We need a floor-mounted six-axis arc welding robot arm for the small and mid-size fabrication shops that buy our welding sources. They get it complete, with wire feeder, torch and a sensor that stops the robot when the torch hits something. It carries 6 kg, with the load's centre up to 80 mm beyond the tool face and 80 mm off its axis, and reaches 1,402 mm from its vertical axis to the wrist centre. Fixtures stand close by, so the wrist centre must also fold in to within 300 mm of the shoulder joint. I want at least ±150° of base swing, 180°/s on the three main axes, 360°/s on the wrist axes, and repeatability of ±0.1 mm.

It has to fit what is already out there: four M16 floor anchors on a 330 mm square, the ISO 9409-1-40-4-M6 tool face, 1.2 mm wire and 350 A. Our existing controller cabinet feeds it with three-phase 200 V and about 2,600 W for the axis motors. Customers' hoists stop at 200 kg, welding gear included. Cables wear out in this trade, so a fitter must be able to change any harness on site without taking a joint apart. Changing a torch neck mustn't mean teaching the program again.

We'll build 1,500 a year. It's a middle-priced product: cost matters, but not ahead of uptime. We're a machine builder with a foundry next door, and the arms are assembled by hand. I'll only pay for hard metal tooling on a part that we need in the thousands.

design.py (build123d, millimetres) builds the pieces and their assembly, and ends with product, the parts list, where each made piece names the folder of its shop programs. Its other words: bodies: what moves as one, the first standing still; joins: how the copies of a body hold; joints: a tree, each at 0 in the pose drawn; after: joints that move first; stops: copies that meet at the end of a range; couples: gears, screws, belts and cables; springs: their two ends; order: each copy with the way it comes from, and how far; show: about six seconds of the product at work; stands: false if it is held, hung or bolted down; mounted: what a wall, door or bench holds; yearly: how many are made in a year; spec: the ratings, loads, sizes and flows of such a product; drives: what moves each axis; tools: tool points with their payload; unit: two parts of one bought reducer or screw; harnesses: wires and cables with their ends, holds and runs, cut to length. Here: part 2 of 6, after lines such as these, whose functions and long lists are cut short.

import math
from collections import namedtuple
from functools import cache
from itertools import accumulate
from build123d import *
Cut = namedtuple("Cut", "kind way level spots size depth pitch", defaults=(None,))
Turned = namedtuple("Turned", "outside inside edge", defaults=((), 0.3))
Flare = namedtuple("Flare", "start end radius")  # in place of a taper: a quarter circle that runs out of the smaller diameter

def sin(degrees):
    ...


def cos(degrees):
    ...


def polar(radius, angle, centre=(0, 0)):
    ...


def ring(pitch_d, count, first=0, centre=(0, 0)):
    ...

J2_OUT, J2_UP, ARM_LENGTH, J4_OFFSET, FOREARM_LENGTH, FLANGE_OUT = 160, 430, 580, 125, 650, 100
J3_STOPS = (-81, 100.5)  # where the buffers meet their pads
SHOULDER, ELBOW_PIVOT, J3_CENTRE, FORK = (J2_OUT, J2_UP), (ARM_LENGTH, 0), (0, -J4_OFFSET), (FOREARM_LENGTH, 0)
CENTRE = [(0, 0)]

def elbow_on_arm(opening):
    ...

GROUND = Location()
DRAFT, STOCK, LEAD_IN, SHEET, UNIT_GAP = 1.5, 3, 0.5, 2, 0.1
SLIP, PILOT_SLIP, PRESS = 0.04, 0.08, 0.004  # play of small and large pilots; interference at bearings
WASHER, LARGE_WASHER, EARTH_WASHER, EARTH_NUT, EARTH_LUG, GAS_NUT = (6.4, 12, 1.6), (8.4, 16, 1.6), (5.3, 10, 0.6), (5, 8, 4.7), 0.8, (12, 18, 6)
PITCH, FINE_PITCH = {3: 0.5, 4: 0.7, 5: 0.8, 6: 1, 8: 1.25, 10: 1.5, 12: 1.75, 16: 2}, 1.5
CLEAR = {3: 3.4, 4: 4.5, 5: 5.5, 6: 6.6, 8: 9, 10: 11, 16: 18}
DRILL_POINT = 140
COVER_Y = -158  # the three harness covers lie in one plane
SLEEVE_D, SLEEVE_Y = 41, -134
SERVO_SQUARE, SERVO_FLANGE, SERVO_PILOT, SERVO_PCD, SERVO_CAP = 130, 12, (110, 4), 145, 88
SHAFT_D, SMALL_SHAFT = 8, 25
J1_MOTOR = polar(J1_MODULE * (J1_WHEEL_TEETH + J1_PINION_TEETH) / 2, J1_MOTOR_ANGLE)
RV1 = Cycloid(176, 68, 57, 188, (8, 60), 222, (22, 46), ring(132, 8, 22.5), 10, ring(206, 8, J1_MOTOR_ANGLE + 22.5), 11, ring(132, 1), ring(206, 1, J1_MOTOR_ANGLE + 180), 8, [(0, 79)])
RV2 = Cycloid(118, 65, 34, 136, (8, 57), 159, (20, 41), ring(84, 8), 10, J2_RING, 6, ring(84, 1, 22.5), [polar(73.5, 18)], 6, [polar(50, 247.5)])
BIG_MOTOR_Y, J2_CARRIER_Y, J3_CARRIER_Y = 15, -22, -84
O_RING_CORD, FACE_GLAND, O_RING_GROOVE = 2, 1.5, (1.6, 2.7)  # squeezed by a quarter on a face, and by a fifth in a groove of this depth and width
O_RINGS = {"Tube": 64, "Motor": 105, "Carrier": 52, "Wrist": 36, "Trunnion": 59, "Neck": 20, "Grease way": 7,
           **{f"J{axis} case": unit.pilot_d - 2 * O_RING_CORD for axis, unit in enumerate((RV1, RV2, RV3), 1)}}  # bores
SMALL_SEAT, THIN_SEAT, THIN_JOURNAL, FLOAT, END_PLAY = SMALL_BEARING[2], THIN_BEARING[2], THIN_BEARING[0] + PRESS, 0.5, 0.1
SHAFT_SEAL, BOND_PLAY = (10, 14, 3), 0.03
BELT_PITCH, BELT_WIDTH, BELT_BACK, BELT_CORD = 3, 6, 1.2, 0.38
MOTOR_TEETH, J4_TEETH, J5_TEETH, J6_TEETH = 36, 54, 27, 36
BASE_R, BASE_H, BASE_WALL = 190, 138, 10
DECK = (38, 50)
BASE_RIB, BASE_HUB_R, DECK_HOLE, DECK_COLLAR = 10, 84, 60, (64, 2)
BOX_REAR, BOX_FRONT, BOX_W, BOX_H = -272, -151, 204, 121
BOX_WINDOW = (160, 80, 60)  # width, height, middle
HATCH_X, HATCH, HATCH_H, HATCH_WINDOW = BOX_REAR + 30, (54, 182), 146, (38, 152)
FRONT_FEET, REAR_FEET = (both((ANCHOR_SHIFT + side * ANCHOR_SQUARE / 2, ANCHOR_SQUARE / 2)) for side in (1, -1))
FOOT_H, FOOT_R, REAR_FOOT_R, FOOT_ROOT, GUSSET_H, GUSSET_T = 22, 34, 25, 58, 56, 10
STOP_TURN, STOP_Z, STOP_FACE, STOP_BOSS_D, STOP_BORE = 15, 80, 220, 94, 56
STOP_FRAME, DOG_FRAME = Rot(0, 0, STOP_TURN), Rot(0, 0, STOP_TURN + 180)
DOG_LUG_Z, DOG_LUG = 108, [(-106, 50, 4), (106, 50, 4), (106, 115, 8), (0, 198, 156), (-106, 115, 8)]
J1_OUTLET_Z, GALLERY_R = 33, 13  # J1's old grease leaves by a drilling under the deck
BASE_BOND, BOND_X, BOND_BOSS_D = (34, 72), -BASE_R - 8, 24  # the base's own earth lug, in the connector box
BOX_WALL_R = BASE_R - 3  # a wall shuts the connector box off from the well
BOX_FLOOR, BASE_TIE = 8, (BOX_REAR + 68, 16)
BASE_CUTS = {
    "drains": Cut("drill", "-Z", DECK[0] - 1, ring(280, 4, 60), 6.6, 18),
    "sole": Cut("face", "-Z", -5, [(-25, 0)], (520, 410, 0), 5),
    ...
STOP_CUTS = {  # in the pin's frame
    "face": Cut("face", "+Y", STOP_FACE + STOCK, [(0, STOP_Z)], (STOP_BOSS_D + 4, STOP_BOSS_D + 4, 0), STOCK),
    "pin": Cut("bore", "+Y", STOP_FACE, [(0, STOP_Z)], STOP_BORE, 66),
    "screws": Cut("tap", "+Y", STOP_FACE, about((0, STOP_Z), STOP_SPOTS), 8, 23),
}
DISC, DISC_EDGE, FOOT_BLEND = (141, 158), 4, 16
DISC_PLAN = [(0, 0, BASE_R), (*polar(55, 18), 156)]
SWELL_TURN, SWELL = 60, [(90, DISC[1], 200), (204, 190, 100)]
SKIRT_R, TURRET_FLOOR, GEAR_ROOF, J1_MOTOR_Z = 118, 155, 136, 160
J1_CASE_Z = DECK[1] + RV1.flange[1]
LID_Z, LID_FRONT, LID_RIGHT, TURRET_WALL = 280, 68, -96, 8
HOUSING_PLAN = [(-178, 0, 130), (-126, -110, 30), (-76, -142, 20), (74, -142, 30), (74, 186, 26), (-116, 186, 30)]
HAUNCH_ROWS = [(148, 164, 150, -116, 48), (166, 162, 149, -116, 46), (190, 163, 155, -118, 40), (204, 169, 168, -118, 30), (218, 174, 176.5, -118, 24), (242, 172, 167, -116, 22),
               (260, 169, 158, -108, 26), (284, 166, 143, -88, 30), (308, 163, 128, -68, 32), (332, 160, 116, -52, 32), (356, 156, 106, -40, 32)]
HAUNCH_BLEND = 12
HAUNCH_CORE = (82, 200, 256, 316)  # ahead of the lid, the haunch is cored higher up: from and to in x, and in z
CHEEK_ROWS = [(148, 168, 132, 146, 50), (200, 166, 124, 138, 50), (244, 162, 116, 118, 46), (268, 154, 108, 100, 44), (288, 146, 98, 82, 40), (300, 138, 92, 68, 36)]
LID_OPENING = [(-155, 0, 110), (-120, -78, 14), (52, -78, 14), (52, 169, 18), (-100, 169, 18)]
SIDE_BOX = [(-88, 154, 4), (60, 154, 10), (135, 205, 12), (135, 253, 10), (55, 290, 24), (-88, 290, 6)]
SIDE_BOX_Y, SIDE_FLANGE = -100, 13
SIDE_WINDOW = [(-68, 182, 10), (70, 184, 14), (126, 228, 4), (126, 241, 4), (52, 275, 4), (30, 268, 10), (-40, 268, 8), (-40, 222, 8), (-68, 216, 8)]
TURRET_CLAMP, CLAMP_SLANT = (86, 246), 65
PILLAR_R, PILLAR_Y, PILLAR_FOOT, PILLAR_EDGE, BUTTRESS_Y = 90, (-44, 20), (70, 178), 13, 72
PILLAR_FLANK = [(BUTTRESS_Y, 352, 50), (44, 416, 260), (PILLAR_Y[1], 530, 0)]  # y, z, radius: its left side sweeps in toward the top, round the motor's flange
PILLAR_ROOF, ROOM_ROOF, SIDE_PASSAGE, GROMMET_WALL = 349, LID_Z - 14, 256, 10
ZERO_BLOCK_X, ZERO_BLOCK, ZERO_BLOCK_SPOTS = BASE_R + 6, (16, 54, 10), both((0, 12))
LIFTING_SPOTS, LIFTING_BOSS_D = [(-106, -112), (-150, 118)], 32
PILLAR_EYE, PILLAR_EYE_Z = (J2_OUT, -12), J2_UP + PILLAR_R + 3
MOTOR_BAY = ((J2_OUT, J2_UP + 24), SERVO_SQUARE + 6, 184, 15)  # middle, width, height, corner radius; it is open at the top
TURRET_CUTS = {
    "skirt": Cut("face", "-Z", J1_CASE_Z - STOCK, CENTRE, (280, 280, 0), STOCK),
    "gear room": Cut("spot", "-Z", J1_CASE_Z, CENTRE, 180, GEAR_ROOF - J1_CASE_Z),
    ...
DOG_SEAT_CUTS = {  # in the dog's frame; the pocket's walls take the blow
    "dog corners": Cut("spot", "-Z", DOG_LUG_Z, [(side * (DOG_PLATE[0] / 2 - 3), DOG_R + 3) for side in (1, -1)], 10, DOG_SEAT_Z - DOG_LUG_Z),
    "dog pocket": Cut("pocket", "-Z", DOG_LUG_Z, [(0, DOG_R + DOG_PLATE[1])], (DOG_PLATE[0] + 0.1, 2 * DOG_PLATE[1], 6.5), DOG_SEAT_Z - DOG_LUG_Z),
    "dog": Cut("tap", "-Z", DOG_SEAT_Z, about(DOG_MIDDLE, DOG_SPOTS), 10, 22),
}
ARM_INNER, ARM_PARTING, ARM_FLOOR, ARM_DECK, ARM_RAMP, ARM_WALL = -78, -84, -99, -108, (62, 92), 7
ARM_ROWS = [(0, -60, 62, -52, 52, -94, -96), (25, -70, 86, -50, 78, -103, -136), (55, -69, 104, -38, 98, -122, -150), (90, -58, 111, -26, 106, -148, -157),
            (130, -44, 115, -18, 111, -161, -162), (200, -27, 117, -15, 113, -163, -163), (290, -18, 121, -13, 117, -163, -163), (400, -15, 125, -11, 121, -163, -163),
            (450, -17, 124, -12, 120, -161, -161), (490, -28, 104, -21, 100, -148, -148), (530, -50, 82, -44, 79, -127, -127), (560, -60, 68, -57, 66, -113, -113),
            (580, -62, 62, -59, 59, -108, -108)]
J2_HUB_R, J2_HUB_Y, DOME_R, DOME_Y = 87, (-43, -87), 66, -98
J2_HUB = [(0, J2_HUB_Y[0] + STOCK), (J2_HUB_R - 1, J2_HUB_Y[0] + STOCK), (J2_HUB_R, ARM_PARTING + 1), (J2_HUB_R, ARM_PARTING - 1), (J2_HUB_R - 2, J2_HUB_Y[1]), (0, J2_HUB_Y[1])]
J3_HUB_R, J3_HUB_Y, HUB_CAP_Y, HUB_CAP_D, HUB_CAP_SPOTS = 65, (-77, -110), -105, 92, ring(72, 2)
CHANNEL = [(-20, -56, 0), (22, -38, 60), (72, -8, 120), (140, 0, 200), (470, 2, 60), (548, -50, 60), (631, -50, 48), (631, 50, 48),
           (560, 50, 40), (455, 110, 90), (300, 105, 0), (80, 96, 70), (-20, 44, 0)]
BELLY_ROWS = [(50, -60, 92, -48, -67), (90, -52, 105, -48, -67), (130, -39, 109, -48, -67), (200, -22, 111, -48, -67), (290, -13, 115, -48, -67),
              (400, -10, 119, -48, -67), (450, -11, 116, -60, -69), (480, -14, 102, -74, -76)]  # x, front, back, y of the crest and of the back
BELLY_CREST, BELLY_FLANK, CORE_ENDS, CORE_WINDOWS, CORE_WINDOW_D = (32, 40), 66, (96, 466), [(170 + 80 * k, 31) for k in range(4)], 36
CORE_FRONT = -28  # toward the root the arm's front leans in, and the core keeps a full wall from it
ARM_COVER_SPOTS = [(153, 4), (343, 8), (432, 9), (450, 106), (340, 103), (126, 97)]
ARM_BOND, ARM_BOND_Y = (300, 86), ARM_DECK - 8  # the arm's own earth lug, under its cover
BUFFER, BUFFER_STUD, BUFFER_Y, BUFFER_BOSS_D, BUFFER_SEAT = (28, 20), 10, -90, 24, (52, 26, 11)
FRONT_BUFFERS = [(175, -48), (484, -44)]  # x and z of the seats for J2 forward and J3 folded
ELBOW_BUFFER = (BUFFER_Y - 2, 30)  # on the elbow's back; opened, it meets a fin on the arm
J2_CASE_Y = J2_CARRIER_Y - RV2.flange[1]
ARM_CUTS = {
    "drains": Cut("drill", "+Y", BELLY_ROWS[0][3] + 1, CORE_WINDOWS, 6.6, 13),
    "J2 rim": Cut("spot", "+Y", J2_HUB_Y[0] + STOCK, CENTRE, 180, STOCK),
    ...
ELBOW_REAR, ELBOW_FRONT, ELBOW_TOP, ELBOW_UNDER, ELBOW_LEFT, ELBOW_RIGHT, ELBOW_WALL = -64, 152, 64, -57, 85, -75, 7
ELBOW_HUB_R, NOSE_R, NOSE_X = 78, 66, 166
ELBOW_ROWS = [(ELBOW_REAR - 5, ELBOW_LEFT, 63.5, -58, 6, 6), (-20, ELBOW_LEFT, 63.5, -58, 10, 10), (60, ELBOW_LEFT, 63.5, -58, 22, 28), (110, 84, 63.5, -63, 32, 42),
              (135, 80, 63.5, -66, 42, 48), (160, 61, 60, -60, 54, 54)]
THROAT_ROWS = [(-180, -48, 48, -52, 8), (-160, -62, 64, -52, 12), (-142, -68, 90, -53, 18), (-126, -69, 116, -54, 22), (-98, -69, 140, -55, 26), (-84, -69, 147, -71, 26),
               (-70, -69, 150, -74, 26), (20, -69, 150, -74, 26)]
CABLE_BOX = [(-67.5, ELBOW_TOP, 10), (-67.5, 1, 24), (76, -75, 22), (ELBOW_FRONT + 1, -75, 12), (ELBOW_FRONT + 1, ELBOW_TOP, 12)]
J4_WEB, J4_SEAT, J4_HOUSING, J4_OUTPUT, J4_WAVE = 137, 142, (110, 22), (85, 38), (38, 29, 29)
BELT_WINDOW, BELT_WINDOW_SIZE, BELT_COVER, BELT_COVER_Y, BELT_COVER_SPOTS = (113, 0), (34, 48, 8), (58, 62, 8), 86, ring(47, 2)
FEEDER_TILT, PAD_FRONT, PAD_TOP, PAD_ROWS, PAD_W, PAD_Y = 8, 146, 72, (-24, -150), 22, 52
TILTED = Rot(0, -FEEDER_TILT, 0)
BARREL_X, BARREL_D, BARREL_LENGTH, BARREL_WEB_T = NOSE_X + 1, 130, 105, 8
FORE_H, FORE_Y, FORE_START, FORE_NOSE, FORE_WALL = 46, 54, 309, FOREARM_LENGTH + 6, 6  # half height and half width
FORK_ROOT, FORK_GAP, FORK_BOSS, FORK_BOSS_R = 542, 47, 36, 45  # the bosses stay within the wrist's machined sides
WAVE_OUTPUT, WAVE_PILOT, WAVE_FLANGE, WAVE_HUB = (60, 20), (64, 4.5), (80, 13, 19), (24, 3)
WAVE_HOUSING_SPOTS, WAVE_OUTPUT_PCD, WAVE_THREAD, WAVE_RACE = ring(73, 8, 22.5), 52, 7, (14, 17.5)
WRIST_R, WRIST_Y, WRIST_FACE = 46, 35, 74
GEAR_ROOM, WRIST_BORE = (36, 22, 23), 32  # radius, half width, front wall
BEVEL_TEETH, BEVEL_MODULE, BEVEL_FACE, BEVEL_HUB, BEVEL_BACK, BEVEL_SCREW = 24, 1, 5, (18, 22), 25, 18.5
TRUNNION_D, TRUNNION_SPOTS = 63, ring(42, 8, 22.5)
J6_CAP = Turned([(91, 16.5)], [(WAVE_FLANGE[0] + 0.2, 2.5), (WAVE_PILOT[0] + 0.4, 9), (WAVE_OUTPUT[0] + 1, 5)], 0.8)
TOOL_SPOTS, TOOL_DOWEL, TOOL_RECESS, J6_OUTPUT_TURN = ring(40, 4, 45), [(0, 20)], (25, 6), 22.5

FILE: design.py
TOOL_FLANGE_CUTS = {
    "heads": Cut("spot", "+Z", 12, ring(WAVE_OUTPUT_PCD, 8, J6_OUTPUT_TURN), 6, 7),
    "output": Cut("drill", "+Z", 5, ring(WAVE_OUTPUT_PCD, 8, J6_OUTPUT_TURN), CLEAR[3], 3.5),
    "tool": Cut("tap", "+Z", 12, TOOL_SPOTS, 6, 12),
    "dowel": Cut("ream", "+Z", 12, TOOL_DOWEL, 6, 11),
}
JOURNAL, BEARING_LAND, GENERATOR_SEAT = SHAFT_D - 0.02, SHAFT_D + PRESS, SHAFT_D + 0.02
GEAR_END = [(JOURNAL, 14), (JOURNAL, BEARING_LAND, 1), (BEARING_LAND, 5)]
TRUNNION = Turned([(WRIST_BORE - SLIP, 7), (O_RINGS["Trunnion"] - 0.5, FACE_GLAND), (TRUNNION_D, 5 - FACE_GLAND), (28, 8), (THIN_JOURNAL, 7)],
                  [(SMALL_SEAT, 5), (SHAFT_SEAL[1], 3.5), (12, 13.5 - END_PLAY), (SMALL_SEAT, 5 + END_PLAY)], 0.2)
TRUNNION_CUTS = {"screws": Cut("drill", "+Z", 12, TRUNNION_SPOTS, CLEAR[4], 6)}
BEARING_CAP = Turned([(WAVE_PILOT[0] - SLIP, 3), (WAVE_FLANGE[0], 6), (46, 3)], [(THIN_SEAT, 10 + FLOAT), (33, 2 - FLOAT)])
BEARING_CAP_CUTS = {"screws": Cut("drill", "+Z", 9, WAVE_HOUSING_SPOTS, CLEAR[3], 7)}
# Each shaft, and the middles of its keys
J5_SHAFT, J5_SHAFT_KEYS = Turned([(12, 2), (GENERATOR_SEAT, 16), (GENERATOR_SEAT, JOURNAL, 1), (JOURNAL, 14)]), (10, 26)
CROSS_SHAFT, CROSS_SHAFT_KEYS = Turned([*GEAR_END, (SHAFT_SEAL[0], 17), (BEARING_LAND, 5), (BEARING_LAND, JOURNAL, 1), (JOURNAL, 13)]), (7, 49)
J6_SHAFT, J6_SHAFT_KEYS = Turned([*GEAR_END, (10, 40), (GENERATOR_SEAT, 16)]), (7, 68)
BEVEL_SHAFT_END = BEVEL_BACK - 15


def tip_d(teeth):
    return round(teeth * BELT_PITCH / math.pi - 2 * BELT_CORD, 2)


# Bought pulleys, bored to order: blank, teeth, where the grooves begin and end, and the set screw
Pulley = namedtuple("Pulley", "blank teeth grooves screw")
MOTOR_PULLEY = Pulley(Turned([(38, 6), (tip_d(MOTOR_TEETH), 7)], [(SHAFT_D, 13)], 0.2), MOTOR_TEETH, (6, 13), Cut("tap", "+X", 19, [(0, 3)], 3, 16.5))
J4_PULLEY = Pulley(Turned([(46, 5), (tip_d(J4_TEETH), 7), (54, 1)], [(J4_WAVE[0], 13)], 0.2), J4_TEETH, (5, 12), Cut("tap", "+Y", 23, [(0, 2.5)], 3, 5.5))
J5_PULLEY = Pulley(Turned([(20, 6.5), (tip_d(J5_TEETH), 7), (29, 1)], [(SHAFT_D, 14.5)], 0.2), J5_TEETH, (6.5, 13.5), Cut("tap", "+X", 10, [(0, 3.75)], 3, 7.5))
J6_PULLEY = Pulley(Turned([(10, 1), (24, 5.5), (tip_d(J6_TEETH), 7), (38, 1)], [(SHAFT_D, 14.5)], 0.2), J6_TEETH, (6.5, 13.5), Cut("tap", "+X", 12, [(0, 3.75)], 3, 9.5))


# ---------------------------------------------------------------- zero marks
def mark(way, surface, spot):
    return Cut("drill", way, surface + (1 if way[0] == "+" else -1), [spot], 3, 3)


# At an axis's zero its two marks stand side by side; J6's second mark is the tool's dowel. They tell the motor's turn, and the encoder the angle within it.
ZERO_MARKS = {
    "Base": {"J1": mark("+X", BASE_R - 3, (0, BASE_H - 10))},
    "Zero block": {"J1": mark("+X", ZERO_BLOCK[0] / 2, (0, ZERO_BLOCK[2] - 6))._replace(depth=2)},
    "Turret": {"J2": mark("-Y", PILLAR_Y[0], (J2_OUT, J2_UP - 96))},
    "Lower arm": {"J2": mark("-X", -J2_HUB_R, (J2_HUB_Y[0] - 6, 0)), "J3": mark("-Z", -J3_HUB_R, (ARM_LENGTH, ARM_PARTING))},
    "Elbow": {"J3": mark("+X", ELBOW_HUB_R - 1, (ELBOW_RIGHT + 9, -J4_OFFSET)), "J4": mark("-Y", -NOSE_R, (NOSE_X - 5, 0))},
    "Forearm barrel": {"J4": mark("-X", -BARREL_D / 2, (0, 9))},
    "Forearm": {"J5": mark("+Z", FORE_H, (FOREARM_LENGTH, -FORK_BOSS - 5))},
    "Wrist": {"J5": mark("+Z", WRIST_R, (0, -22)), "J6": mark("+Z", 31, (46, 13))},
    "J6 cap": {"J6": mark("+Z", J6_CAP.outside[0][1], (0, 36))},
}


def gauge_threads(centre, radius, rows, angles):
    """Threads that point at a hub's axis, each with the frame that it is cut in."""
    return [(Cut("tap", "+X", radius, [(y, 0) for y in rows], 3, 7), Pos(centre[0], 0, centre[1]) * Rot(0, angle, 0)) for angle in angles]


# The mastering gauges are screwed to the hubs of J2 and J3; blanking screws keep their threads clean.
J2_GAUGE, J3_GAUGE = gauge_threads((0, 0), J2_HUB_R - 0.65, [-52], (33, 44)), gauge_threads(J3_CENTRE, ELBOW_HUB_R - 1.5, [-59], (1, 12)) + gauge_threads(J3_CENTRE, ELBOW_HUB_R - 1.8, [-71], (-4, 6))

# ---------------------------------------------------------------- torch
SPACER_T, SPACER_PILOT, TOOL_DOWEL_LENGTH = 15, 4, 30
SPACER = Turned([(TOOL_RECESS[0] - SLIP, SPACER_PILOT), (55, SPACER_T)], [(16, SPACER_PILOT + SPACER_T)], 0.6)
SPACER_CUTS = {"screws": Cut("drill", "+Z", SPACER_PILOT + SPACER_T, TOOL_SPOTS, CLEAR[6], SPACER_T + 1), "dowel": Cut("ream", "+Z", SPACER_PILOT + SPACER_T, TOOL_DOWEL, 6, SPACER_T + 1)}
# The bracket is a bent strap: a round eye on the spacer, a neck, and a narrow leg along the torch.
MOUNT_X, MOUNT_T, MOUNT_W, MOUNT_EYE, MOUNT_NECK, MOUNT_BEND, MOUNT_LEG, MOUNT_END = FLANGE_OUT + SPACER_T, 8, 26, 55, 42, 12, 76, 208
MOUNT_PLACE = Pos(MOUNT_X, 0, 0) * Rot(0, 90, 0) * Rot(0, 0, 180)  # of its flat
MOUNT_HEEL = MOUNT_LEG - MOUNT_T - MOUNT_BEND  # where the bend starts
MOUNT_STRAIGHT, MOUNT_TIP = MOUNT_END - MOUNT_X - MOUNT_T - MOUNT_BEND, 10
TORCH_OFFSET, SENSOR_X, SENSOR_CASE, SENSOR_HEAD, SENSOR_BELLOWS = 129, 122, (54, 55), (60, 30), (64, 46)
SENSOR_SPOTS, SENSOR_SCREW = [(140, 0), (166, 0)], (37, 12)  # the case's screw: angle, height
SENSOR_GLAND, SENSOR_GLAND_SPOT = (8, 8), polar(21, 240)
SADDLE_DOWELS, SADDLE_DOWEL = [(x, y) for (x, _), y in zip(SENSOR_SPOTS, (8, -8))], (4, 40)  # they pass through the saddle into bracket and sensor
SADDLE_W, SADDLE_TOP, SADDLE_FOOT, SADDLE_EYE = MOUNT_W, TORCH_OFFSET - SENSOR_CASE[0] / 2 + 1, (197, 0), (153, 87)
MOUNT_CUTS = {
    "flange": Cut("drill", "-X", MOUNT_X, TOOL_SPOTS, CLEAR[6], MOUNT_T + 1),
    "dowel": Cut("ream", "-X", MOUNT_X, TOOL_DOWEL, 6, MOUNT_T + 1),
    "saddle": Cut("drill", "+Z", MOUNT_LEG, [SADDLE_FOOT], CLEAR[6], MOUNT_T + 1),
    "sensor": Cut("drill", "+Z", MOUNT_LEG, SENSOR_SPOTS, CLEAR[5], MOUNT_T + 1),
    "saddle dowels": Cut("ream", "+Z", MOUNT_LEG, SADDLE_DOWELS, SADDLE_DOWEL[0], MOUNT_T + 1),
}
# The sensor stands on the saddle's two posts, with an eye between them; its tail ends in a round foot.
SADDLE_OUTLINE = [(135, MOUNT_LEG, 1), (204, MOUNT_LEG, 2), (204, 91, 6), (190, 91, 5), (187, 82, 5.5), (174, 84, 5.5), (173, SADDLE_TOP, 1), (160, SADDLE_TOP, 1), (153, 94, 6.5),
                  (146, SADDLE_TOP, 1), (134, SADDLE_TOP, 1), (134, 93, 6), (121, 82, 4)]
SADDLE_CUTS = {
    **{f"eye {way}": Cut("spot", way, side * SADDLE_W / 2, [SADDLE_EYE], 18, 3) for way, side in (("+Y", 1), ("-Y", -1))},
    "eye": Cut("drill", "+Y", SADDLE_W / 2 - 3, [SADDLE_EYE], 10, SADDLE_W - 5),
    "bracket": Cut("tap", "-Z", MOUNT_LEG, [SADDLE_FOOT], 6, 17.5),
    "sensor": Cut("drill", "-Z", MOUNT_LEG, SENSOR_SPOTS, CLEAR[5], SADDLE_TOP - MOUNT_LEG + 1),
    "dowels": Cut("ream", "-Z", MOUNT_LEG, SADDLE_DOWELS, SADDLE_DOWEL[0], SADDLE_TOP - MOUNT_LEG + 1),
}
HOLDER_X = SENSOR_X + SENSOR_CASE[1] + SENSOR_HEAD[1] + SENSOR_BELLOWS[1]
# The neck is three tubes, slid together and bent as one: the live copper conductor, its PTFE sleeve, and a dead jacket.
NECK_ANGLE, NECK_RADIUS, NECK_STRAIGHTS, NECK_THREAD, NECK_PITCH = 40, 80, (65, 92), 12, 1
Tube = namedtuple("Tube", "d wall start short")  # where it starts above the shank's end, and how far it ends short of the conductor
CONDUCTOR, NECK_SLEEVE, JACKET = Tube(12, 2.5, 6, 0), Tube(15.9, 1.9, 16, NECK_THREAD + 1), Tube(20, 2, 18, NECK_THREAD + 4.2)
NECK_X, NECK_SEAL_Z, LINER, LINER_STOP = HOLDER_X + 1, 4, (1.6, 4), (7.6, 1.5, 4)
# The jacket carries the neck. It is bonded through the collar's hard, insulating bush into a cup in the shank, and bears 60 N m there, 250 N at the nozzle
NECK_CUP, COLLAR_PLAY = (23, 18), 0.1
# The shank's taper centres the neck and carries the current, and a key clocks it
NECK_SHANK = Turned([(20, 13), (26, 30, 12), (30, 9)], [(8, LINER_STOP[2]), (6, CONDUCTOR.start - LINER_STOP[2]), (CONDUCTOR.d + 0.1, NECK_SLEEVE.start - CONDUCTOR.start), NECK_CUP])
NECK_KEY, NECK_KEY_PLAY, DIMPLE, DIMPLE_DRAW = (4, 13.5), 0.09, 2, 0.4  # the key's width and radius; the thumb screw's cone meets its dimple off centre, and draws the taper home
NECK_COLLAR = Turned([(NECK_CUP[0] - COLLAR_PLAY, NECK_CUP[1]), (30, 8)], [(16, JACKET.start - NECK_SLEEVE.start), (JACKET.d + COLLAR_PLAY, 24)])
HOLDER_D, HOLDER_LENGTH, CHUCK_LINING = 42, 38, (34, 38, 3)  # the lining parts the live socket from the dead shell: bore, outside, lip
THUMB, THUMB_Z = (9.5, 21, 22, 10), 10  # thread, insulated stem, knob's diameter and height
# The conductor's end runs through the thread's relief and seats on the flat floor, which carries the current and shuts the gas in.
# The holder is drawn up by its flats with 12 N m, four times as hard as the contact tip
TIP_HOLDER, TIP_RELIEF, TIP_FLATS = Turned([(18, 22), (16, 14), (12, 10)], [(5, 46)], 0.5), (12.4, 3.15), (15, 6, 17)  # the flats: across, width, middle
TIP_HOLDER_CUTS = {
    "seat": Cut("spot", "-Z", 0, CENTRE, CONDUCTOR.d, NECK_THREAD),
    "relief": Cut("spot", "-Z", NECK_THREAD - TIP_RELIEF[1], CENTRE, *TIP_RELIEF),
    **{f"flat {way}": Cut("face", way, side * (TIP_FLATS[0] / 2 + 2), [(0, TIP_FLATS[2])], (14, TIP_FLATS[1], 0), 2) for way, side in (("+Y", 1), ("-Y", -1))},
    "gas way": Cut("drill", "-Z", NECK_THREAD, CENTRE, 7, 22),
    **{f"gas {way}": Cut("drill", way, 6, [(0, 37.8)], 1.6, 13) for way in ("+X", "+Y")},
    "tip": Cut("tap", "+Z", 46, CENTRE, 6, 15),
}
# The insulator covers the live tip holder from the jacket to the nozzle, and its brass shell is dead.
INSULATOR, INSULATOR_SHELL, INSULATOR_Z = Turned([(24, 7), (22, 24)], [(JACKET.d + 0.2, 3), (18.1, 26), (16.2, 2)]), (22, 24, 23.5), -7
NOZZLE_Z, NOZZLE_THREAD = 24, (16, 1, 27, 36)  # size, pitch, from, to
CONTACT_TIP = Turned([(6, 6.5), (8, 29.5), (8, 5, 10)], [(1.3, 45)], 0.2)
NOZZLE = Turned([(21, 40), (21, 17, 24)], [(19, 16), (17, 24), (17, 14, 24)], 0.2)
NOZZLE_INSERT = Turned([NOZZLE.inside[0]], [(16.6, 4), (16, 12)], 0.2)
CABLE_STUD, FERRULE = (16, 12), (23, 27, 21)  # the brass ferrule is dead: the boot runs on under it, round the live pin
TORCH_CABLE_D, GUARD_BORE, SENSOR_LEAD_D = 19, 19.4, 4
BOOT = Turned([FERRULE[::2], (33, 90), (33, 24, 84)], [(CABLE_STUD[0], FERRULE[2]), (GUARD_BORE, 174)], 0.6)
CABLE_PIN = Turned([(CABLE_STUD[0], CABLE_STUD[1] + FERRULE[2])], [(6, CABLE_STUD[1] + FERRULE[2])], 0.6)

# ---------------------------------------------------------------- wire feeder, from the front edge of its bracket's underside
BRACKET_T, BRACKET_Y, TAIL_Y, BRACKET_STEP, TAIL_X, TAIL_RADIUS, TAIL_DROP = 6, (-62, 66), 34, -190, -366, 24, 20
PAD_OUTLINE = [(-4, -132, 6), (-4, -46, 4), (-42, -46, 8), (-42, 16, 6), (-112, 16, 6), (-144, -10, 6), (-144, -46, 8), (-168, -46, 6), (-168, -132, 6)]
PAD_T, PAD_SPOTS, FEEDER_SPOTS = 12, [(-54, 6), (-100, 6), (-133, -18), (-133, -52)], [(-24, -112), (-24, -80), (-148, -112), (-148, -80)]
FEEDER_SINK = 3  # the washers of the feeder's screws are let into the plate's underside
PAD_PLATE_CUTS = {"screws": Cut("drill", "+Z", PAD_T, PAD_SPOTS + FEEDER_SPOTS, CLEAR[6], PAD_T + 0.5), "washers": Cut("spot", "-Z", 0, FEEDER_SPOTS, WASHER[1] + 1, FEEDER_SINK)}
FEEDER_X, FEEDER_Y, FEEDER_Z = (-168, 14), (-124, -66), (BRACKET_T + PAD_T, 128)
TAIL_TIES = [(-262, -52), (-262, -28)]  # the station's welding cable is tied down here
WIRE_Y, WIRE_Z, OUTLET_RISE = -102, 87, 5
ROLL_X, ROLL, ROLL_BAY = (-108, -44), (38, 12), 23  # the bay's radius round each roll
# The frame is a ribbed casting. Sill, hood and terminal block stand proud of its web, and each tension post stands in a slot, on a round boss.
FEEDER_WEB, FEEDER_SILL, FEEDER_RIB, POST_SLOT, POST_BOSS = -110, 40, (8, -120), 22, (26, 62)  # the rib's width and y; the boss's diameter and lower end
HOOD, HOOD_SEAM, HOOD_PINS, TERMINAL_BLOCK = (57, 110, 141), 2, (8, 130), (32, 58)  # the hood's half length, lower edge and top; the pins' diameter and height
DRIVE_X, ROLL_Z = sum(ROLL_X) / 2, [WIRE_Z + side * (ROLL[0] / 2 + UNIT_GAP) for side in (-1, 1)]
# The motor's pinion turns both lower rolls, and each of these the roll above it
FEED_MODULE, FEED_PINION_TEETH, ROLL_TEETH, ROLL_GEAR, ROLL_AXLE, FEED_SHAFT = 1, 26, 38, 6, (10, 6, 6), (10, 40)  # the axle's journal, thread and its length
BAY_Y = WIRE_Y + ROLL[1] / 2 + ROLL_GEAR + UNIT_GAP
# Each upper roll rides on an arm. Its spring gives 77 N, which is 200 N on the wire; with no wire, the arm lies on a ledge.
LEVER_ROLL, LEVER_SPRING, LEVER_HEEL, LEVER_T, LEVER_PAD, LEVER_PIN, LEVER_LIFT = 24, 63, (32, 7), 7.6, (16, 6), 5, 2
Spring = namedtuple("Spring", "wire outer coils free fitted")
PRESSURE_SPRING, KNOB_STUD = Spring(1.6, 9.6, 6, 22.5, 19), 32
KNOB_SKIRT = 15  # it covers the spring
KNOB = Turned([(18, KNOB_SKIRT + 13), (23, 22)], [(PRESSURE_SPRING.outer + 1, KNOB_SKIRT), (0, 35)], 0.8)
SPRING_Z = ROLL_Z[1] + LEVER_PAD[1] / 2
PIVOT_X, KNOB_X = ([x + side * out for x, side in zip(ROLL_X, (-1, 1))] for out in (-LEVER_ROLL, LEVER_SPRING - LEVER_ROLL))
GUARD, GUARD_SPOTS = (116, 108, 78), [(DRIVE_X + side * 50, 32) for side in (-1, 1)]  # length, height, middle
FEED_MOTOR_AT, FEED_MOTOR_RISE, FEED_MOTOR_D, FEED_NECK_D, WORM_CASE = (-76, -29, 72), 19, 72, 50, (92, -3)  # the worm's case: diameter, y
FEED_MOTOR = Turned([(FEED_NECK_D, FEED_MOTOR_D, 5), (FEED_MOTOR_D, 21), (FEED_MOTOR_D - 3, 62), (FEED_MOTOR_D, 18), (FEED_MOTOR_D, 62, 4), (26, 5)], edge=1)
BRUSH_CAP = (14, 4, 97)  # diameter, height, place along the motor
SUPPORT_SLEEVE = Turned([(46, 46), (46, 40, 12), (40, 62), (40, 34, 26)], [(25.4, 146)], 2)
VALVE_SPOTS, VALVE_PORTS, VALVE_Y, VALVE_Z = [(-104, 50), (-62, 50)], (-118, 40), 59, 30
# The sensor's lead slides through a guide eye beside the bracket: its screw; how far out the eye stands, its radius, its wire and its tilt; the tab's width and thickness
GUIDE_SPOT, GUIDE_EYE, GUIDE_TAB = (-9, 50), (40, 12, 6, -45), (12, 3)
BRACKET_M4 = VALVE_SPOTS + [GUIDE_SPOT]
OUTLET_LENGTH, GAS_NIPPLE, WELD_TERMINAL, POWER_BAR = 32, 24, (-3, 34), (20, 5)
GAS_PORT = Pos(FEEDER_X[1] - 8, FEEDER_Y[1] - 8, 52) * Rot(0, 0, 50) * Rot(0, 90, 0)
# The station's welding cable ends in an M10 lug, under the terminal's washer and nut; it leaves by the cap's slot.
TERMINAL_STUD, TERMINAL_COLLAR, TERMINAL_WASHER, TERMINAL_NUT = (10, 22), (20, 1), (10.5, 20, 2), (10, 16, 8.4)
TERMINAL_CAP, TERMINAL_SLOT = Turned([(26, 25)], [(22, 17), (9.7, 6), (0, 2)], 0.8), 17
# The liner's head and its O-ring shut the wire's way behind the gas inlet
LINER_BORE, LINER_SEAT, LINER_O_RING = 8, 30, (5.5, 1.5)
GAS_GALLERY = (10, -8, -18)  # the gas drilling opens into a groove, so that its edge can't cut the liner's O-ring
LINER_HEAD = [(LINER_BORE - 0.1, 4), (LINER_O_RING[0] + 0.1, 2), (LINER_BORE - 0.1, 4)]
OUTLET = Pos(FEEDER_X[1] + POWER_BAR[1] - LINER_SEAT, WIRE_Y, WIRE_Z) * Rot(0, 90 - OUTLET_RISE, 0) * Pos(0, 0, LINER_SEAT)
FEED_MOTOR_PLACE = Pos(*FEED_MOTOR_AT) * Rot(0, 90 - FEED_MOTOR_RISE, 0) * Pos(0, 0, 48)
CABLE_END = Turned([CABLE_STUD, (26, 34), (20, 14)], [(6, 60)], 0.6)
CABLE_GUARD = Turned([(26, 156), (26, 23, 70)], [(GUARD_BORE, 226)], 0.5)


# ================================================================ modelling aids
WAYS = {"+X": (1, 0, 0), "-X": (-1, 0, 0), "+Y": (0, 1, 0), "-Y": (0, -1, 0), "+Z": (0, 0, 1), "-Z": (0, 0, -1)}
STANDING = (Align.CENTER, Align.CENTER, Align.MIN)


def facing(way, level, spot=(0, 0), spin=0):
    """A place on a face that looks toward `way`, with its z along that way."""
    origin = list(spot)
    origin.insert("XYZ".index(way[1]), level)
    return Location(Plane(origin, (0, 1, 0) if way[1] == "X" else (1, 0, 0), WAYS[way])) * Rot(0, 0, spin)


def side_plane(y):
    """For sketches in x and z; its normal points to the robot's right."""
    return Plane.XZ.offset(-y)


def rounded(corners):
    """A face inside (u, v, corner radius) points."""
    points, arcs = [Vector(u, v) for u, v, _ in corners], []
    for k, (*_, radius) in enumerate(corners):
        here = points[k]
        back, ahead = (points[k - 1] - here).normalized(), (points[(k + 1) % len(points)] - here).normalized()
        half = math.acos(back.dot(ahead)) / 2
        leg = radius / math.tan(half)
        arcs.append((here + back * leg, here + (back + ahead).normalized() * (radius / math.sin(half) - radius), here + ahead * leg) if radius else (here,))
    return chained(arcs)


def wrapped(wheels):
    """The face that a band encloses, drawn anticlockwise round (u, v, radius) wheels."""
    leave = [math.degrees(math.atan2(b[1] - a[1], b[0] - a[0]) - math.acos((a[2] - b[2]) / math.dist(a[:2], b[:2]))) for a, b in zip(wheels, wheels[1:] + wheels[:1])]
    return chained([[Vector(*polar(r, leave[k - 1] + share * ((leave[k] - leave[k - 1]) % 360), (u, v))) for share in (0, 0.5, 1)] for k, (u, v, r) in enumerate(wheels)])


def chained(arcs):
    edges = []
    for arc, after in zip(arcs, arcs[1:] + arcs[:1]):
        if len(arc) == 3:
            edges.append(Edge.make_three_point_arc(*arc))
        edges.append(Edge.make_line(arc[-1], after[0]))
    face = Face(Wire(edges))
    return face if face.normal_at().Z > 0 else chained([arc[::-1] for arc in arcs[::-1]])


def oblong(u0, u1, v0, v1, radius=0):
    return rounded([(u0, v0, radius), (u1, v0, radius), (u1, v1, radius), (u0, v1, radius)])


def centred(spot, length, width, radius=0):
    return oblong(spot[0] - length / 2, spot[0] + length / 2, spot[1] - width / 2, spot[1] + width / 2, radius)


def disc(radius, spot=(0, 0)):
    return Face(Wire.make_circle(radius, Plane((*spot, 0))))


def inset(face, by):
    return Face(face.outer_wire().offset_2d(-by))


def prism(face, axis, start, end, draft=0, edge=0):
    """The face drawn out along an axis from one level to another; it narrows by the draft, and its far edge is rounded."""
    plane = {"X": Plane.YZ.offset(start), "Y": side_plane(start), "Z": Plane.XY.offset(start)}[axis]
    way = Vector(WAYS["+" + axis]) * math.copysign(1, end - start)
    face = plane * face
    with BuildPart() as body:
        extrude(face if face.normal_at().dot(way) > 0 else -face, abs(end - start), taper=draft)
        if edge:
            fillet(body.faces().sort_by(Axis((0, 0, 0), way))[-1].edges(), edge)
    return body.part


def rod(diameter, axis, start, end, spot=(0, 0), draft=0, edge=0):
    return prism(disc(diameter / 2, spot), axis, start, end, draft, edge)


def spun(points):
    """The solid that (radius, z) points sweep about z."""
    return Solid.revolve(Face(Wire.make_polygon([(r, 0, z) for r, z in points])), 360, Axis.Z)

def half_outline(turned):
    """(radius, z) round a turned piece's half section, with its square outside corners broken."""
    def run(steps):
        ends = [0, *accumulate(step[-1] for step in steps)]
        return [point for step, z0, z1 in zip(steps, ends, ends[1:]) for point in ((step[0] / 2, z0), (step[-2] / 2, z1))]
    outside = run(turned.outside)
    corners = list(dict.fromkeys(outside + run(turned.inside or [(0, outside[-1][1])])[::-1]))
    points = []
    for before, here, after in zip(corners[-1:] + corners, corners, corners[1:] + corners[:1]):
        back, ahead = (Vector(*before) - Vector(*here)).normalized(), (Vector(*after) - Vector(*here)).normalized()
        broken = here[0] > 0 and ahead.cross(back).Z > 0.95
        points += [(here[0] + way.X * turned.edge, here[1] + way.Y * turned.edge) for way in (back, ahead)] if broken else [here]
    return points


def flare_centre(turned, a, b):
    """The middle of the quarter circle between two (radius, z) points of a turned piece, if a flare lies there."""
    (small, z), (large, _) = sorted((a, b))
    if any(isinstance(step, Flare) and sorted(step[:2]) == [2 * small, 2 * large] for step in (*turned.outside, *turned.inside)):
        return large, z


def half_section(turned):
    points, edges = list(dict.fromkeys((round(r, 6), round(z, 6)) for r, z in half_outline(turned))), []
    for a, b in zip(points, points[1:] + points[:1]):
        start, end, centre = Vector(a[0], 0, a[1]), Vector(b[0], 0, b[1]), flare_centre(turned, a, b)
        if centre:
            centre = Vector(centre[0], 0, centre[1])
            edges.append(Edge.make_three_point_arc(start, centre + (start + end - centre * 2) * cos(45), end))
        else:
            edges.append(Edge.make_line(start, end))
    return Face(Wire(edges))


def pitch_of(cut):
    return cut.pitch or PITCH[cut.size]


def pilot_hole(cut):
    """Diameter and depth of the drill that goes before a tap or reamer."""
    if cut.kind == "tap":
        return round(cut.size - pitch_of(cut) + 0.01, 1), cut.depth + 2 * pitch_of(cut)
    return (cut.size - (0.2 if cut.size < 13 else 0.25), cut.depth + 1) if cut.kind == "ream" else (cut.size, cut.depth)


def swept(cut):
    """What the tools take out at one spot of a feature, below z = 0."""
    if cut.kind in ("face", "pocket"):
        return Solid.extrude(centred((0, 0), *cut.size), (0, 0, -cut.depth))
    if cut.kind == "spigot":
        inner, outer = (d / 2 for d in cut.size)
        return spun([(inner - LEAD_IN, 0), (outer, 0), (outer, -cut.depth), (inner, -cut.depth), (inner, -LEAD_IN)])
    r = cut.size / 2
    mouth = [(r + LEAD_IN, 0), (r, -LEAD_IN)] if cut.kind == "bore" else [(r, 0)]
    if cut.kind in ("bore", "spot"):
        return spun([(0, 0), *mouth, (r, -cut.depth), (0, -cut.depth)])
    drill, deep = pilot_hole(cut)
    point = drill / 2 / math.tan(math.radians(DRILL_POINT / 2))
    return spun(list(dict.fromkeys([(0, 0), *mouth, (r, -cut.depth), (drill / 2, -cut.depth), (drill / 2, -deep), (0, -deep - point)])))


def machine(cuts, frame=GROUND):
    """Takes a table of machined features out of the part that is being built, one after another."""
    for cut in cuts.values():
        tool = swept(cut)
        add([frame * facing(cut.way, cut.level, spot) * tool for spot in cut.spots], mode=Mode.SUBTRACT)


def gap_flank(module, teeth, backlash):
    """(radius, angle from the middle of the gap) up one involute flank, from the root to just past the tip."""
    pitch_r = module * teeth / 2
    base_r, root_r, top_r = pitch_r * cos(20), pitch_r - 1.25 * module, pitch_r + 1.2 * module

    def unrolled(radius):
        angle = math.acos(min(base_r / radius, 1))
        return math.degrees(math.tan(angle) - angle)
    half_gap = 90 / teeth + math.degrees(backlash / 2 / pitch_r)
    return [(r, half_gap + unrolled(r) - unrolled(pitch_r)) for r in (root_r + (top_r - root_r) * k / 6 for k in range(7))]


def tooth_gap(module, teeth, backlash):
    """The gap between two teeth, on the +x side of the wheel."""
    left, right = ([Vector(*polar(r, side * angle)) for r, angle in gap_flank(module, teeth, backlash)] for side in (1, -1))
    return Face(Wire([Edge.make_spline(right), Edge.make_line(right[-1], left[-1]), Edge.make_spline(left[::-1]), Edge.make_line(left[0], right[0])]))


def eased(rows, count):
    """Rows at even steps of their first number, on curves through the given rows that don't overshoot."""
    rates = [[(v - u) / (b[0] - a[0]) for u, v in zip(a, b)] for a, b in zip(rows, rows[1:])]
    slopes = [rates[0], *([2 * p * q / (p + q) if p * q > 0 else 0 for p, q in zip(a, b)] for a, b in zip(rates, rates[1:])), rates[-1]]
    for step in range(count):
        x = rows[0][0] + (rows[-1][0] - rows[0][0]) * step / (count - 1)
        k = max(i for i in range(len(rows) - 1) if rows[i][0] <= x)
        h = rows[k + 1][0] - rows[k][0]
        t = (x - rows[k][0]) / h
        yield [(1 + 2 * t) * (1 - t) ** 2 * a + t * (1 - t) ** 2 * h * p + t * t * (3 - 2 * t) * b + t * t * (t - 1) * h * q
               for a, b, p, q in zip(rows[k], rows[k + 1], slopes[k], slopes[k + 1])]


def blend(body, radius):
    """Rounds the edges where the last feature met the part."""
    fillet(body.edges(Select.NEW), radius)


def sleeve_notch(clamp, heading):
    """The way out of a cable box for the harness sleeve, open toward the cover."""
    corners = [(0, -1), (60, -1), (60, 1), (0, 1)]
    notch = rounded([(*polar(side * (SLEEVE_D / 2 + 4), heading + 90, polar(out, heading, clamp)), 0) for out, side in corners])
    return prism(notch, "Y", COVER_Y - 12, SLEEVE_Y + SLEEVE_D / 2 + 4)


# ================================================================ castings: the body as moulded, its rooms, then the machining
def front_foot():
    """A foot along +x, with a gusset on each edge."""
    reach = math.hypot(*FRONT_FEET[0])
    plan = wrapped([(BASE_R - 34, FOOT_ROOT - 12, 12), (BASE_R - 34, 12 - FOOT_ROOT, 12), (reach, 0, FOOT_R)])
    with BuildPart() as foot:
        add(prism(plan, "Z", -STOCK, GUSSET_H + 30, DRAFT))
        slope = rounded([(BASE_R - 56, GUSSET_H + 25, 0), (reach + 8, FOOT_H + 1, 30), (reach + 50, FOOT_H + 1, 0), (reach + 50, GUSSET_H + 31, 0), (BASE_R - 56, GUSSET_H + 31, 0)])
        add(prism(slope, "Y", -70, 70), mode=Mode.SUBTRACT)
        blend(foot, 4)
        between = rounded([(BASE_R - 9, GUSSET_T - FOOT_ROOT + 5, 10), (reach + 50, 15 - FOOT_R, 9), (reach + 50, FOOT_R - 15, 9), (BASE_R - 9, FOOT_ROOT - GUSSET_T - 5, 10)])
        add(prism(between, "Z", GUSSET_H + 31, FOOT_H, 3, 3), mode=Mode.SUBTRACT)
    return foot.part


@cache
def base_body():
    with BuildPart() as body:
        add(rod(2 * BASE_R, "Z", -STOCK, BASE_H + STOCK, draft=DRAFT))
        add(prism(oblong(BOX_REAR - 5, -100, -BOX_W / 2, BOX_W / 2, 8), "Z", -STOCK, BOX_H, DRAFT, 4))
        blend(body, 5)
        (x, y), _ = REAR_FEET
        add(prism(wrapped([(x, y, REAR_FOOT_R), (x, -y, REAR_FOOT_R), (-30, 12 - y, 30), (-30, y - 12, 30)]), "Z", -STOCK, FOOT_H, DRAFT, 3))
        blend(body, 4)
        add(prism(centred((HATCH_X, 0), HATCH[0] + 2, HATCH[1] + 2, 8), "Z", BOX_H - 6, HATCH_H + STOCK, DRAFT))
        add([Rot(0, 0, math.degrees(math.atan2(y, x))) * front_foot() for x, y in FRONT_FEET])
        add(STOP_FRAME * rod(STOP_BOSS_D, "Y", BASE_R - 20, STOP_FACE + STOCK, (0, STOP_Z), 1))
        blend(body, 5)
    return body.part


@cache
def base_rooms():
    """The well for the reducer, the ribbed hollow under its deck, the connector box, and the rough bore for the stop"""
    with BuildPart() as well:
        add(rod(2 * (BASE_R - BASE_WALL - 2), "Z", BASE_H + STOCK + 1, DECK[1] - 1, draft=DRAFT, edge=6))
        add(rod(RV1.carrier_d + 14, "Z", DECK[1] - 2, DECK[1] + 5, draft=5), mode=Mode.SUBTRACT)
        add(rod(DECK_HOLE - 2 * STOCK, "Z", DECK[1] + 6, DECK[0] - 2, draft=2))
    with BuildPart() as hollow:
        add(rod(2 * (BASE_R - BASE_WALL - 1), "Z", -STOCK - 1, DECK[0], draft=2, edge=5))
        rib = prism(oblong(BASE_HUB_R, BASE_R, -BASE_RIB / 2 - 1, BASE_RIB / 2 + 1, 4), "Z", DECK[0] + 1, -STOCK - 2, 2)
        add([Rot(0, 0, angle) * rib for angle in (0, 45, 90, 135, 225, 270, 315)], mode=Mode.SUBTRACT)
        gallery = oblong(-GALLERY_R, GALLERY_R, RV1.grease_ways[0][1] - GALLERY_R, BASE_R + GALLERY_R, GALLERY_R - 1)
        add(prism(gallery, "Z", DECK[0] + 1, J1_OUTLET_Z - GALLERY_R, 2, 5), mode=Mode.SUBTRACT)
    with BuildPart() as box:
        add(prism(oblong(BOX_REAR + 14, BOX_FRONT, 11 - BOX_W / 2, BOX_W / 2 - 11, 6), "Z", BOX_FLOOR, BOX_H - 9, edge=4))
        add(rod(2 * BOX_WALL_R, "Z", BOX_H, DECK[0], edge=8), mode=Mode.SUBTRACT)
        add(rod(BOND_BOSS_D, "X", 10 - BOX_WALL_R, BOND_X - STOCK, BASE_BOND, 3), mode=Mode.SUBTRACT)
        add(prism(centred((0, BOX_WINDOW[2]), *BOX_WINDOW[:2], 8), "X", BOX_REAR - 8, BOX_REAR + 20))
        add(prism(centred((HATCH_X, 0), *HATCH_WINDOW, 3), "Z", BOX_H - 30, HATCH_H + STOCK + 1))
    return well.part, hollow.part, box.part, STOP_FRAME * rod(STOP_BORE - 2 * STOCK, "Y", STOP_FACE + STOCK + 1, BASE_R - 2 * BASE_WALL, (0, STOP_Z), 1)


def make_base():
    with BuildPart() as base:
        add(base_body())
        for room in base_rooms():
            add(room, mode=Mode.SUBTRACT)
        machine(BASE_CUTS | ZERO_MARKS["Base"])
        machine(STOP_CUTS, STOP_FRAME)
    return base.part


def buffer_pad(seat, depth, flare, root_y):
    """What a buffer on the arm's front meets, square and over its whole face; in the arm's frame."""
    (x, z), half = seat, BUFFER[0] / 2 + 5
    face = z - BUFFER[1] + (root_y - BUFFER_Y) * sin(DRAFT)
    outline = [(x - half, face, 5), (x + half, face, 5), (x + half + flare, face - depth, 0), (x - half - flare, face - depth, 0)]
    return prism(rounded(outline), "Y", root_y, BUFFER_Y - BUFFER[0] / 2 - 2, DRAFT)


def pillar_side():
    rear, front = PILLAR_FOOT
    return wrapped([(rear + 20, DISC[0] - 40, 20), (front - 30, DISC[0] - 40, 20), (*SHOULDER, PILLAR_R)])


def turret_pillar():
    flank = rounded([(PILLAR_Y[0], 0, 0), (BUTTRESS_Y, 0, 0), *PILLAR_FLANK, (PILLAR_Y[0], PILLAR_FLANK[-1][1], 0)])
    with BuildPart() as pillar:
        add(prism(pillar_side(), "Y", PILLAR_Y[0] - 10, BUTTRESS_Y + 10))
        add(prism(flank, "X", 0, 2 * J2_OUT), mode=Mode.INTERSECT)
        blend(pillar, PILLAR_EDGE)
        split(bisect_by=Plane.XY.offset(DISC[0] + 4))
    return pillar.part


def under_swell():
    """All that lies between the parting and the disc's top face."""
    (_, low, _), (_, high, _), far = *SWELL, 2 * BASE_R
    profile = rounded([(-far, DISC[0], 0), (-far, low, 0), *SWELL, (far, high, 0), (far, DISC[0], 0)])
    return Rot(0, 0, SWELL_TURN) * prism(profile, "Y", -far, far)


def haunch_section(z, root, front, side, corner, wall):
    """It runs out into the pillar's side in a hollow curve, and sinks into it toward the top."""
    out = math.copysign(1, side)
    rear, outer = LID_FRONT + 1 - 3 * wall, side - out * wall
    inner = out * min(abs(BUTTRESS_Y if side > 0 else PILLAR_Y[0]) - 1, abs(side) - 8) - 1.5 * out * wall
    toe = root + HAUNCH_BLEND + 1 - wall
    return Plane.XY.offset(z) * rounded([(rear, 0, 0), (toe, 0, 0), (toe, inner - 2 * out, 0), (root - wall, inner, HAUNCH_BLEND), (front - wall, outer, corner - wall), (rear, outer, 0)])


def haunch(rows, wall=0):
    """What flows out of a side of the pillar; with a wall, the hollow in it."""
    with BuildPart() as part:
        loft([haunch_section(*row, wall) for row in eased(rows, 27)])
    return part.part


@cache
def turret_body():
    with BuildPart() as rim:
        add(rod(8 * BASE_R, "Z", DISC[0] - 1, SWELL[-1][1] + 2))
        add(prism(wrapped(DISC_PLAN), "Z", DISC[0] - 1, SWELL[-1][1] + 2, DRAFT), mode=Mode.SUBTRACT)
    with BuildPart() as body:
        add(under_swell())
        add(turret_pillar())
        blend(body, FOOT_BLEND)
        add(rim.part, mode=Mode.SUBTRACT)
        fillet(body.edges(Select.NEW).filter_by_position(Axis.Z, DISC[0] + 1, LID_Z), DISC_EDGE)
        add(haunch(HAUNCH_ROWS))
        add(haunch(CHEEK_ROWS))
        add(prism(rounded(HOUSING_PLAN), "Z", DISC[0] + 10, LID_Z, DRAFT, 3))
        add(rod(2 * SKIRT_R, "Z", DISC[0], J1_CASE_Z - STOCK, draft=DRAFT))
        add(rod(72, "Z", DISC[0], J1_CASE_Z + 12, J1_MOTOR, DRAFT, 4))  # round the pinion
        add(prism(rounded(SIDE_BOX), "Y", COVER_Y - STOCK, SIDE_BOX_Y, edge=3))
        add(DOG_FRAME * prism(rounded(DOG_LUG), "Z", DISC[0], DOG_LUG_Z, DRAFT))
        for x, y in LIFTING_SPOTS:
            add(prism(wrapped([(x, y, LIFTING_BOSS_D / 2 + 3), (0.8 * x, 0.8 * y, LIFTING_BOSS_D)]), "Z", DISC[0] + 10, LID_Z, DRAFT))
        add(rod(LIFTING_BOSS_D + 2, "Z", PILLAR_EYE_Z - 10, PILLAR_EYE_Z, PILLAR_EYE, 5))
    return body.part


@cache
def turret_rooms():
    """The room for motor and harness, the gear case, and the rough bore of the shoulder with the motor's bay"""
    side_room = inset(rounded(SIDE_BOX), TURRET_WALL)
    with BuildPart() as hollows:
        add(prism(inset(pillar_side(), TURRET_WALL + 1), "Y", PILLAR_Y[0] + TURRET_WALL + 1, BUTTRESS_Y - GROMMET_WALL))
        fillet(hollows.edges().filter_by(Axis.Y, reverse=True), PILLAR_EDGE - TURRET_WALL)
        split(bisect_by=Plane.XY.offset(PILLAR_ROOF), keep=Keep.BOTTOM)
        for rows in (HAUNCH_ROWS, CHEEK_ROWS):
            add(split(haunch(rows, TURRET_WALL + 2), Plane.XY.offset(ROOM_ROOF - 2), Keep.BOTTOM, Mode.PRIVATE))
        add(haunch(HAUNCH_ROWS, TURRET_WALL + 3) & prism(oblong(*HAUNCH_CORE), "Y", -BASE_R, 0))
        split(bisect_by=Plane.XY.offset(TURRET_FLOOR))
    with BuildPart() as room:
        add(prism(inset(rounded(HOUSING_PLAN), TURRET_WALL), "Z", TURRET_FLOOR, ROOM_ROOF, DRAFT, 5))
        add(hollows.part)
        add(prism(rounded(LID_OPENING), "Z", LID_Z - 24, LID_Z + 1))
        add(prism(rounded(SIDE_WINDOW), "Y", COVER_Y - 8, COVER_Y + SIDE_FLANGE + 1))
        add(prism(side_room, "Y", COVER_Y + SIDE_FLANGE, SIDE_BOX_Y - TURRET_WALL))
        add(split(prism(side_room, "Y", COVER_Y + SIDE_FLANGE, SIDE_BOX_Y + TURRET_WALL), Plane.XY.offset(SIDE_PASSAGE), Keep.BOTTOM, Mode.PRIVATE))
        add(sleeve_notch(TURRET_CLAMP, CLAMP_SLANT))
        add(prism(centred(J1_MOTOR, SERVO_SQUARE + 2, SERVO_SQUARE + 2, 12), "Z", TURRET_FLOOR - 1, J1_MOTOR_Z + STOCK), mode=Mode.SUBTRACT)
        add(rod(LIFTING_BOSS_D - 6, "Z", LID_Z, LID_Z - 36, LIFTING_SPOTS[0], edge=5), mode=Mode.SUBTRACT)
    with BuildPart() as gear_case:
        add(rod(174, "Z", J1_CASE_Z - STOCK - 1, GEAR_ROOF - STOCK, draft=2))
        add(rod(52, "Z", GEAR_ROOF - STOCK - 1, TURRET_FLOOR + 1, draft=2))
    with BuildPart() as bore:
        add(rod(RV2.carrier_d - 2 * STOCK, "Y", PILLAR_Y[0] - 1, J2_CARRIER_Y - STOCK, SHOULDER))
        add(rod(32, "Y", PILLAR_Y[0], PILLAR_Y[1] + 1, SHOULDER))
        middle, width, height, corner = MOTOR_BAY
        add(prism(centred(middle, width + 4, height + 4, corner + 2), "Y", BUTTRESS_Y + 1, BIG_MOTOR_Y + STOCK, DRAFT))
    return room.part, gear_case.part, bore.part


def make_turret():
    with BuildPart() as turret:
        add(turret_body())
        for room in turret_rooms():
            add(room, mode=Mode.SUBTRACT)
        machine(TURRET_CUTS | ZERO_MARKS["Turret"])
        machine(DOG_SEAT_CUTS, DOG_FRAME)
    return turret.part


def arm_section(x, front, back, outer_front, outer_back, front_y, back_y):
    edge = min(9, (ARM_PARTING - front_y) / 2)
    corners = [(ARM_INNER, front + 0.5, 4), (ARM_PARTING, front, 0), (front_y, outer_front, edge), (back_y, outer_back, edge), (ARM_PARTING, back, 0), (ARM_INNER, back - 0.5, 4)]
    return Plane.YZ.offset(x) * rounded(corners)


def boss_across_parting(radius, inner, outer):
    with BuildPart() as boss:
        add(spun([(0, inner), (radius - (inner - ARM_PARTING) * sin(2), inner), (radius, ARM_PARTING + 1), (radius, ARM_PARTING - 1), (radius + (outer - ARM_PARTING) * sin(3), outer), (0, outer)]))
        fillet(boss.faces().sort_by(Axis.Z)[0].edges(), 5)
    return boss.part


def belly_section(x, front, back, crest, flank):
    root = ARM_INNER - 4
    corners = [(root, front, 0), (crest, front + BELLY_CREST[0], 12), (crest, BELLY_CREST[1], 12), (flank, BELLY_FLANK, 12), (flank, back - 1, 4), (root, back, 0)]
    return Plane.YZ.offset(x) * rounded(corners)


def arm_core_section(x, front, back, crest, flank):
    deck, crest, flank = ARM_DECK + ARM_WALL, crest - ARM_WALL, flank - ARM_WALL
    corners = [(deck, max(front + 4, CORE_FRONT), 5), (ARM_INNER - 10, front + 4, 5), (crest, front + BELLY_CREST[0] + 3, 6), (crest, BELLY_CREST[1] - 2, 6), (flank, BELLY_FLANK - 2, 18),
               (flank, back - ARM_WALL, 5), (deck, back - ARM_WALL, 5)]
    return Plane.YZ.offset(x) * rounded(corners)


def buffer_fin():
    """What the elbow's buffer meets, in the elbow's frame"""
    face, top = ELBOW_REAR - BUFFER[1], ELBOW_BUFFER[1] + BUFFER[0] / 2 + 5
    outline = rounded([(face, top - 48, 0), (face, top, 4), (face - 16, top, 8), (face - 66, top - 34, 0)])
    return [prism(outline, "Y", ARM_PARTING, y, DRAFT) for y in (ARM_INNER + 1, ARM_DECK + 1)]


@cache
def lower_arm_body():
    deck = rounded([(ARM_RAMP[0] - 3, ARM_FLOOR + 1, 0), (ARM_RAMP[1], ARM_DECK, 20), (2 * ARM_LENGTH, ARM_DECK, 0), (2 * ARM_LENGTH, ARM_FLOOR + 1, 0)])
    with BuildPart() as channel:
        add(prism(rounded(CHANNEL), "Y", COVER_Y - 8, ARM_FLOOR, 2))
        add(prism(deck, "Z", -ARM_LENGTH, ARM_LENGTH), mode=Mode.SUBTRACT)
        add([rod(21.5, "Y", ARM_DECK + 1, COVER_Y - 9, spot, 2) for spot in ARM_COVER_SPOTS], mode=Mode.SUBTRACT)
        add(rod(BOND_BOSS_D, "Y", ARM_DECK + 1, ARM_BOND_Y - STOCK, ARM_BOND, 3), mode=Mode.SUBTRACT)
    with BuildPart() as arm:
        loft([arm_section(*row) for row in eased(ARM_ROWS, 30)])
        loft([belly_section(*row) for row in eased(BELLY_ROWS, 20)])
        add(facing("+Y", 0) * spun(J2_HUB))
        add(rod(2 * DOME_R + 3, "Y", ARM_PARTING - 2, DOME_Y, draft=14, edge=6))
        add(facing("+Y", 0, ELBOW_PIVOT) * boss_across_parting(J3_HUB_R, J3_HUB_Y[0] + STOCK, J3_HUB_Y[1]))
        add([rod(BUFFER_BOSS_D, "Z", z + 34, z - 2, (x, BUFFER_Y + 3)) for x, z in FRONT_BUFFERS])
        add([elbow_on_arm(J3_STOPS[1]) * half for half in buffer_fin()])
        add(channel.part, mode=Mode.SUBTRACT)
        add(rod(RV2.flange_d - 4, "Y", J2_HUB_Y[0] + STOCK + 1, J2_CASE_Y + STOCK, draft=2), mode=Mode.SUBTRACT)
        add(rod(RV2.carrier_d - 2, "Y", J2_CASE_Y + STOCK + 1, ARM_PARTING + 0.5, draft=2), mode=Mode.SUBTRACT)
    return arm.part


@cache
def lower_arm_room():
    """The hollow of the box, with the windows under the cover that hold its core"""
    with BuildPart() as room:
        loft([arm_core_section(*row) for row in eased(BELLY_ROWS, 28) if CORE_ENDS[0] <= row[0] <= CORE_ENDS[1]])
        add([rod(CORE_WINDOW_D, "Y", ARM_DECK + ARM_WALL + 1, ARM_DECK - 1, spot) for spot in CORE_WINDOWS])
    return room.part


def make_lower_arm():
    with BuildPart() as arm:
        add(lower_arm_body())
        add(lower_arm_room(), mode=Mode.SUBTRACT)
        machine(ARM_CUTS | ZERO_MARKS["Lower arm"])
        for cut, frame in J2_GAUGE:
            machine({"gauge": cut}, frame)
    return arm.part


def elbow_section(x, left, top, bottom, upper, lower, wall=0):
    fall = left * sin(DRAFT)
    corners = [(-10, bottom + wall, 0), (left - wall, bottom + wall + fall, max(lower - wall, 3)), (left - wall, top - wall - fall, max(upper - wall, 3)), (-10, top - wall, 0)]
    return Plane.YZ.offset(x) * rounded(corners)


def throat_section(z, rear, front, right, corner):
    return Plane.XY.offset(z) * rounded([(rear + 2, right, 6), (front - 5, right, corner), (front, 0, 0), (front - 1, BIG_MOTOR_Y - 2, 10), (rear + 0.5, BIG_MOTOR_Y - 2, 6), (rear, 0, 0)])


@cache
def elbow_body():
    with BuildPart() as body:
        add(prism(rounded(CABLE_BOX), "Y", 0, COVER_Y - STOCK, 1))
        loft([elbow_section(*row) for row in eased(ELBOW_ROWS, 16)])
        loft([throat_section(*row) for row in eased(THROAT_ROWS, 26)])
        for y in (ELBOW_RIGHT, BIG_MOTOR_Y + STOCK):
            add(rod(2 * ELBOW_HUB_R, "Y", 0, y, J3_CENTRE, DRAFT))
        motor_pad = centred(J3_CENTRE, SERVO_SQUARE, SERVO_SQUARE, 16)
        add(prism(motor_pad, "Y", 0, BIG_MOTOR_Y + STOCK, DRAFT))
        add(prism(motor_pad, "Y", 0, -12, 10, 5))
        add(facing("+X", 0) * spun([(0, 96), (NOSE_R - 12, 96), (NOSE_R, 136), (NOSE_R, NOSE_X + STOCK), (0, NOSE_X + STOCK)]))
        for x in PAD_ROWS:
            foot = ELBOW_TOP - 4 - (PAD_FRONT + x) * sin(FEEDER_TILT)
            pad = oblong(PAD_FRONT + x - PAD_W / 2, PAD_FRONT + x + PAD_W / 2, foot, PAD_TOP + 4)
            add([TILTED * prism(pad, "Y", 0, y, DRAFT) for y in (-PAD_Y, PAD_Y)])
        add(elbow_on_arm(J3_STOPS[0]).inverse() * buffer_pad(FRONT_BUFFERS[1], 9, 4, -60))
        add(prism(centred(BELT_WINDOW, BELT_COVER[0] + 2, BELT_COVER[1] + 2, BELT_COVER[2] + 1), "Y", BELT_COVER_Y - 20, BELT_COVER_Y + STOCK, DRAFT))
    return body.part
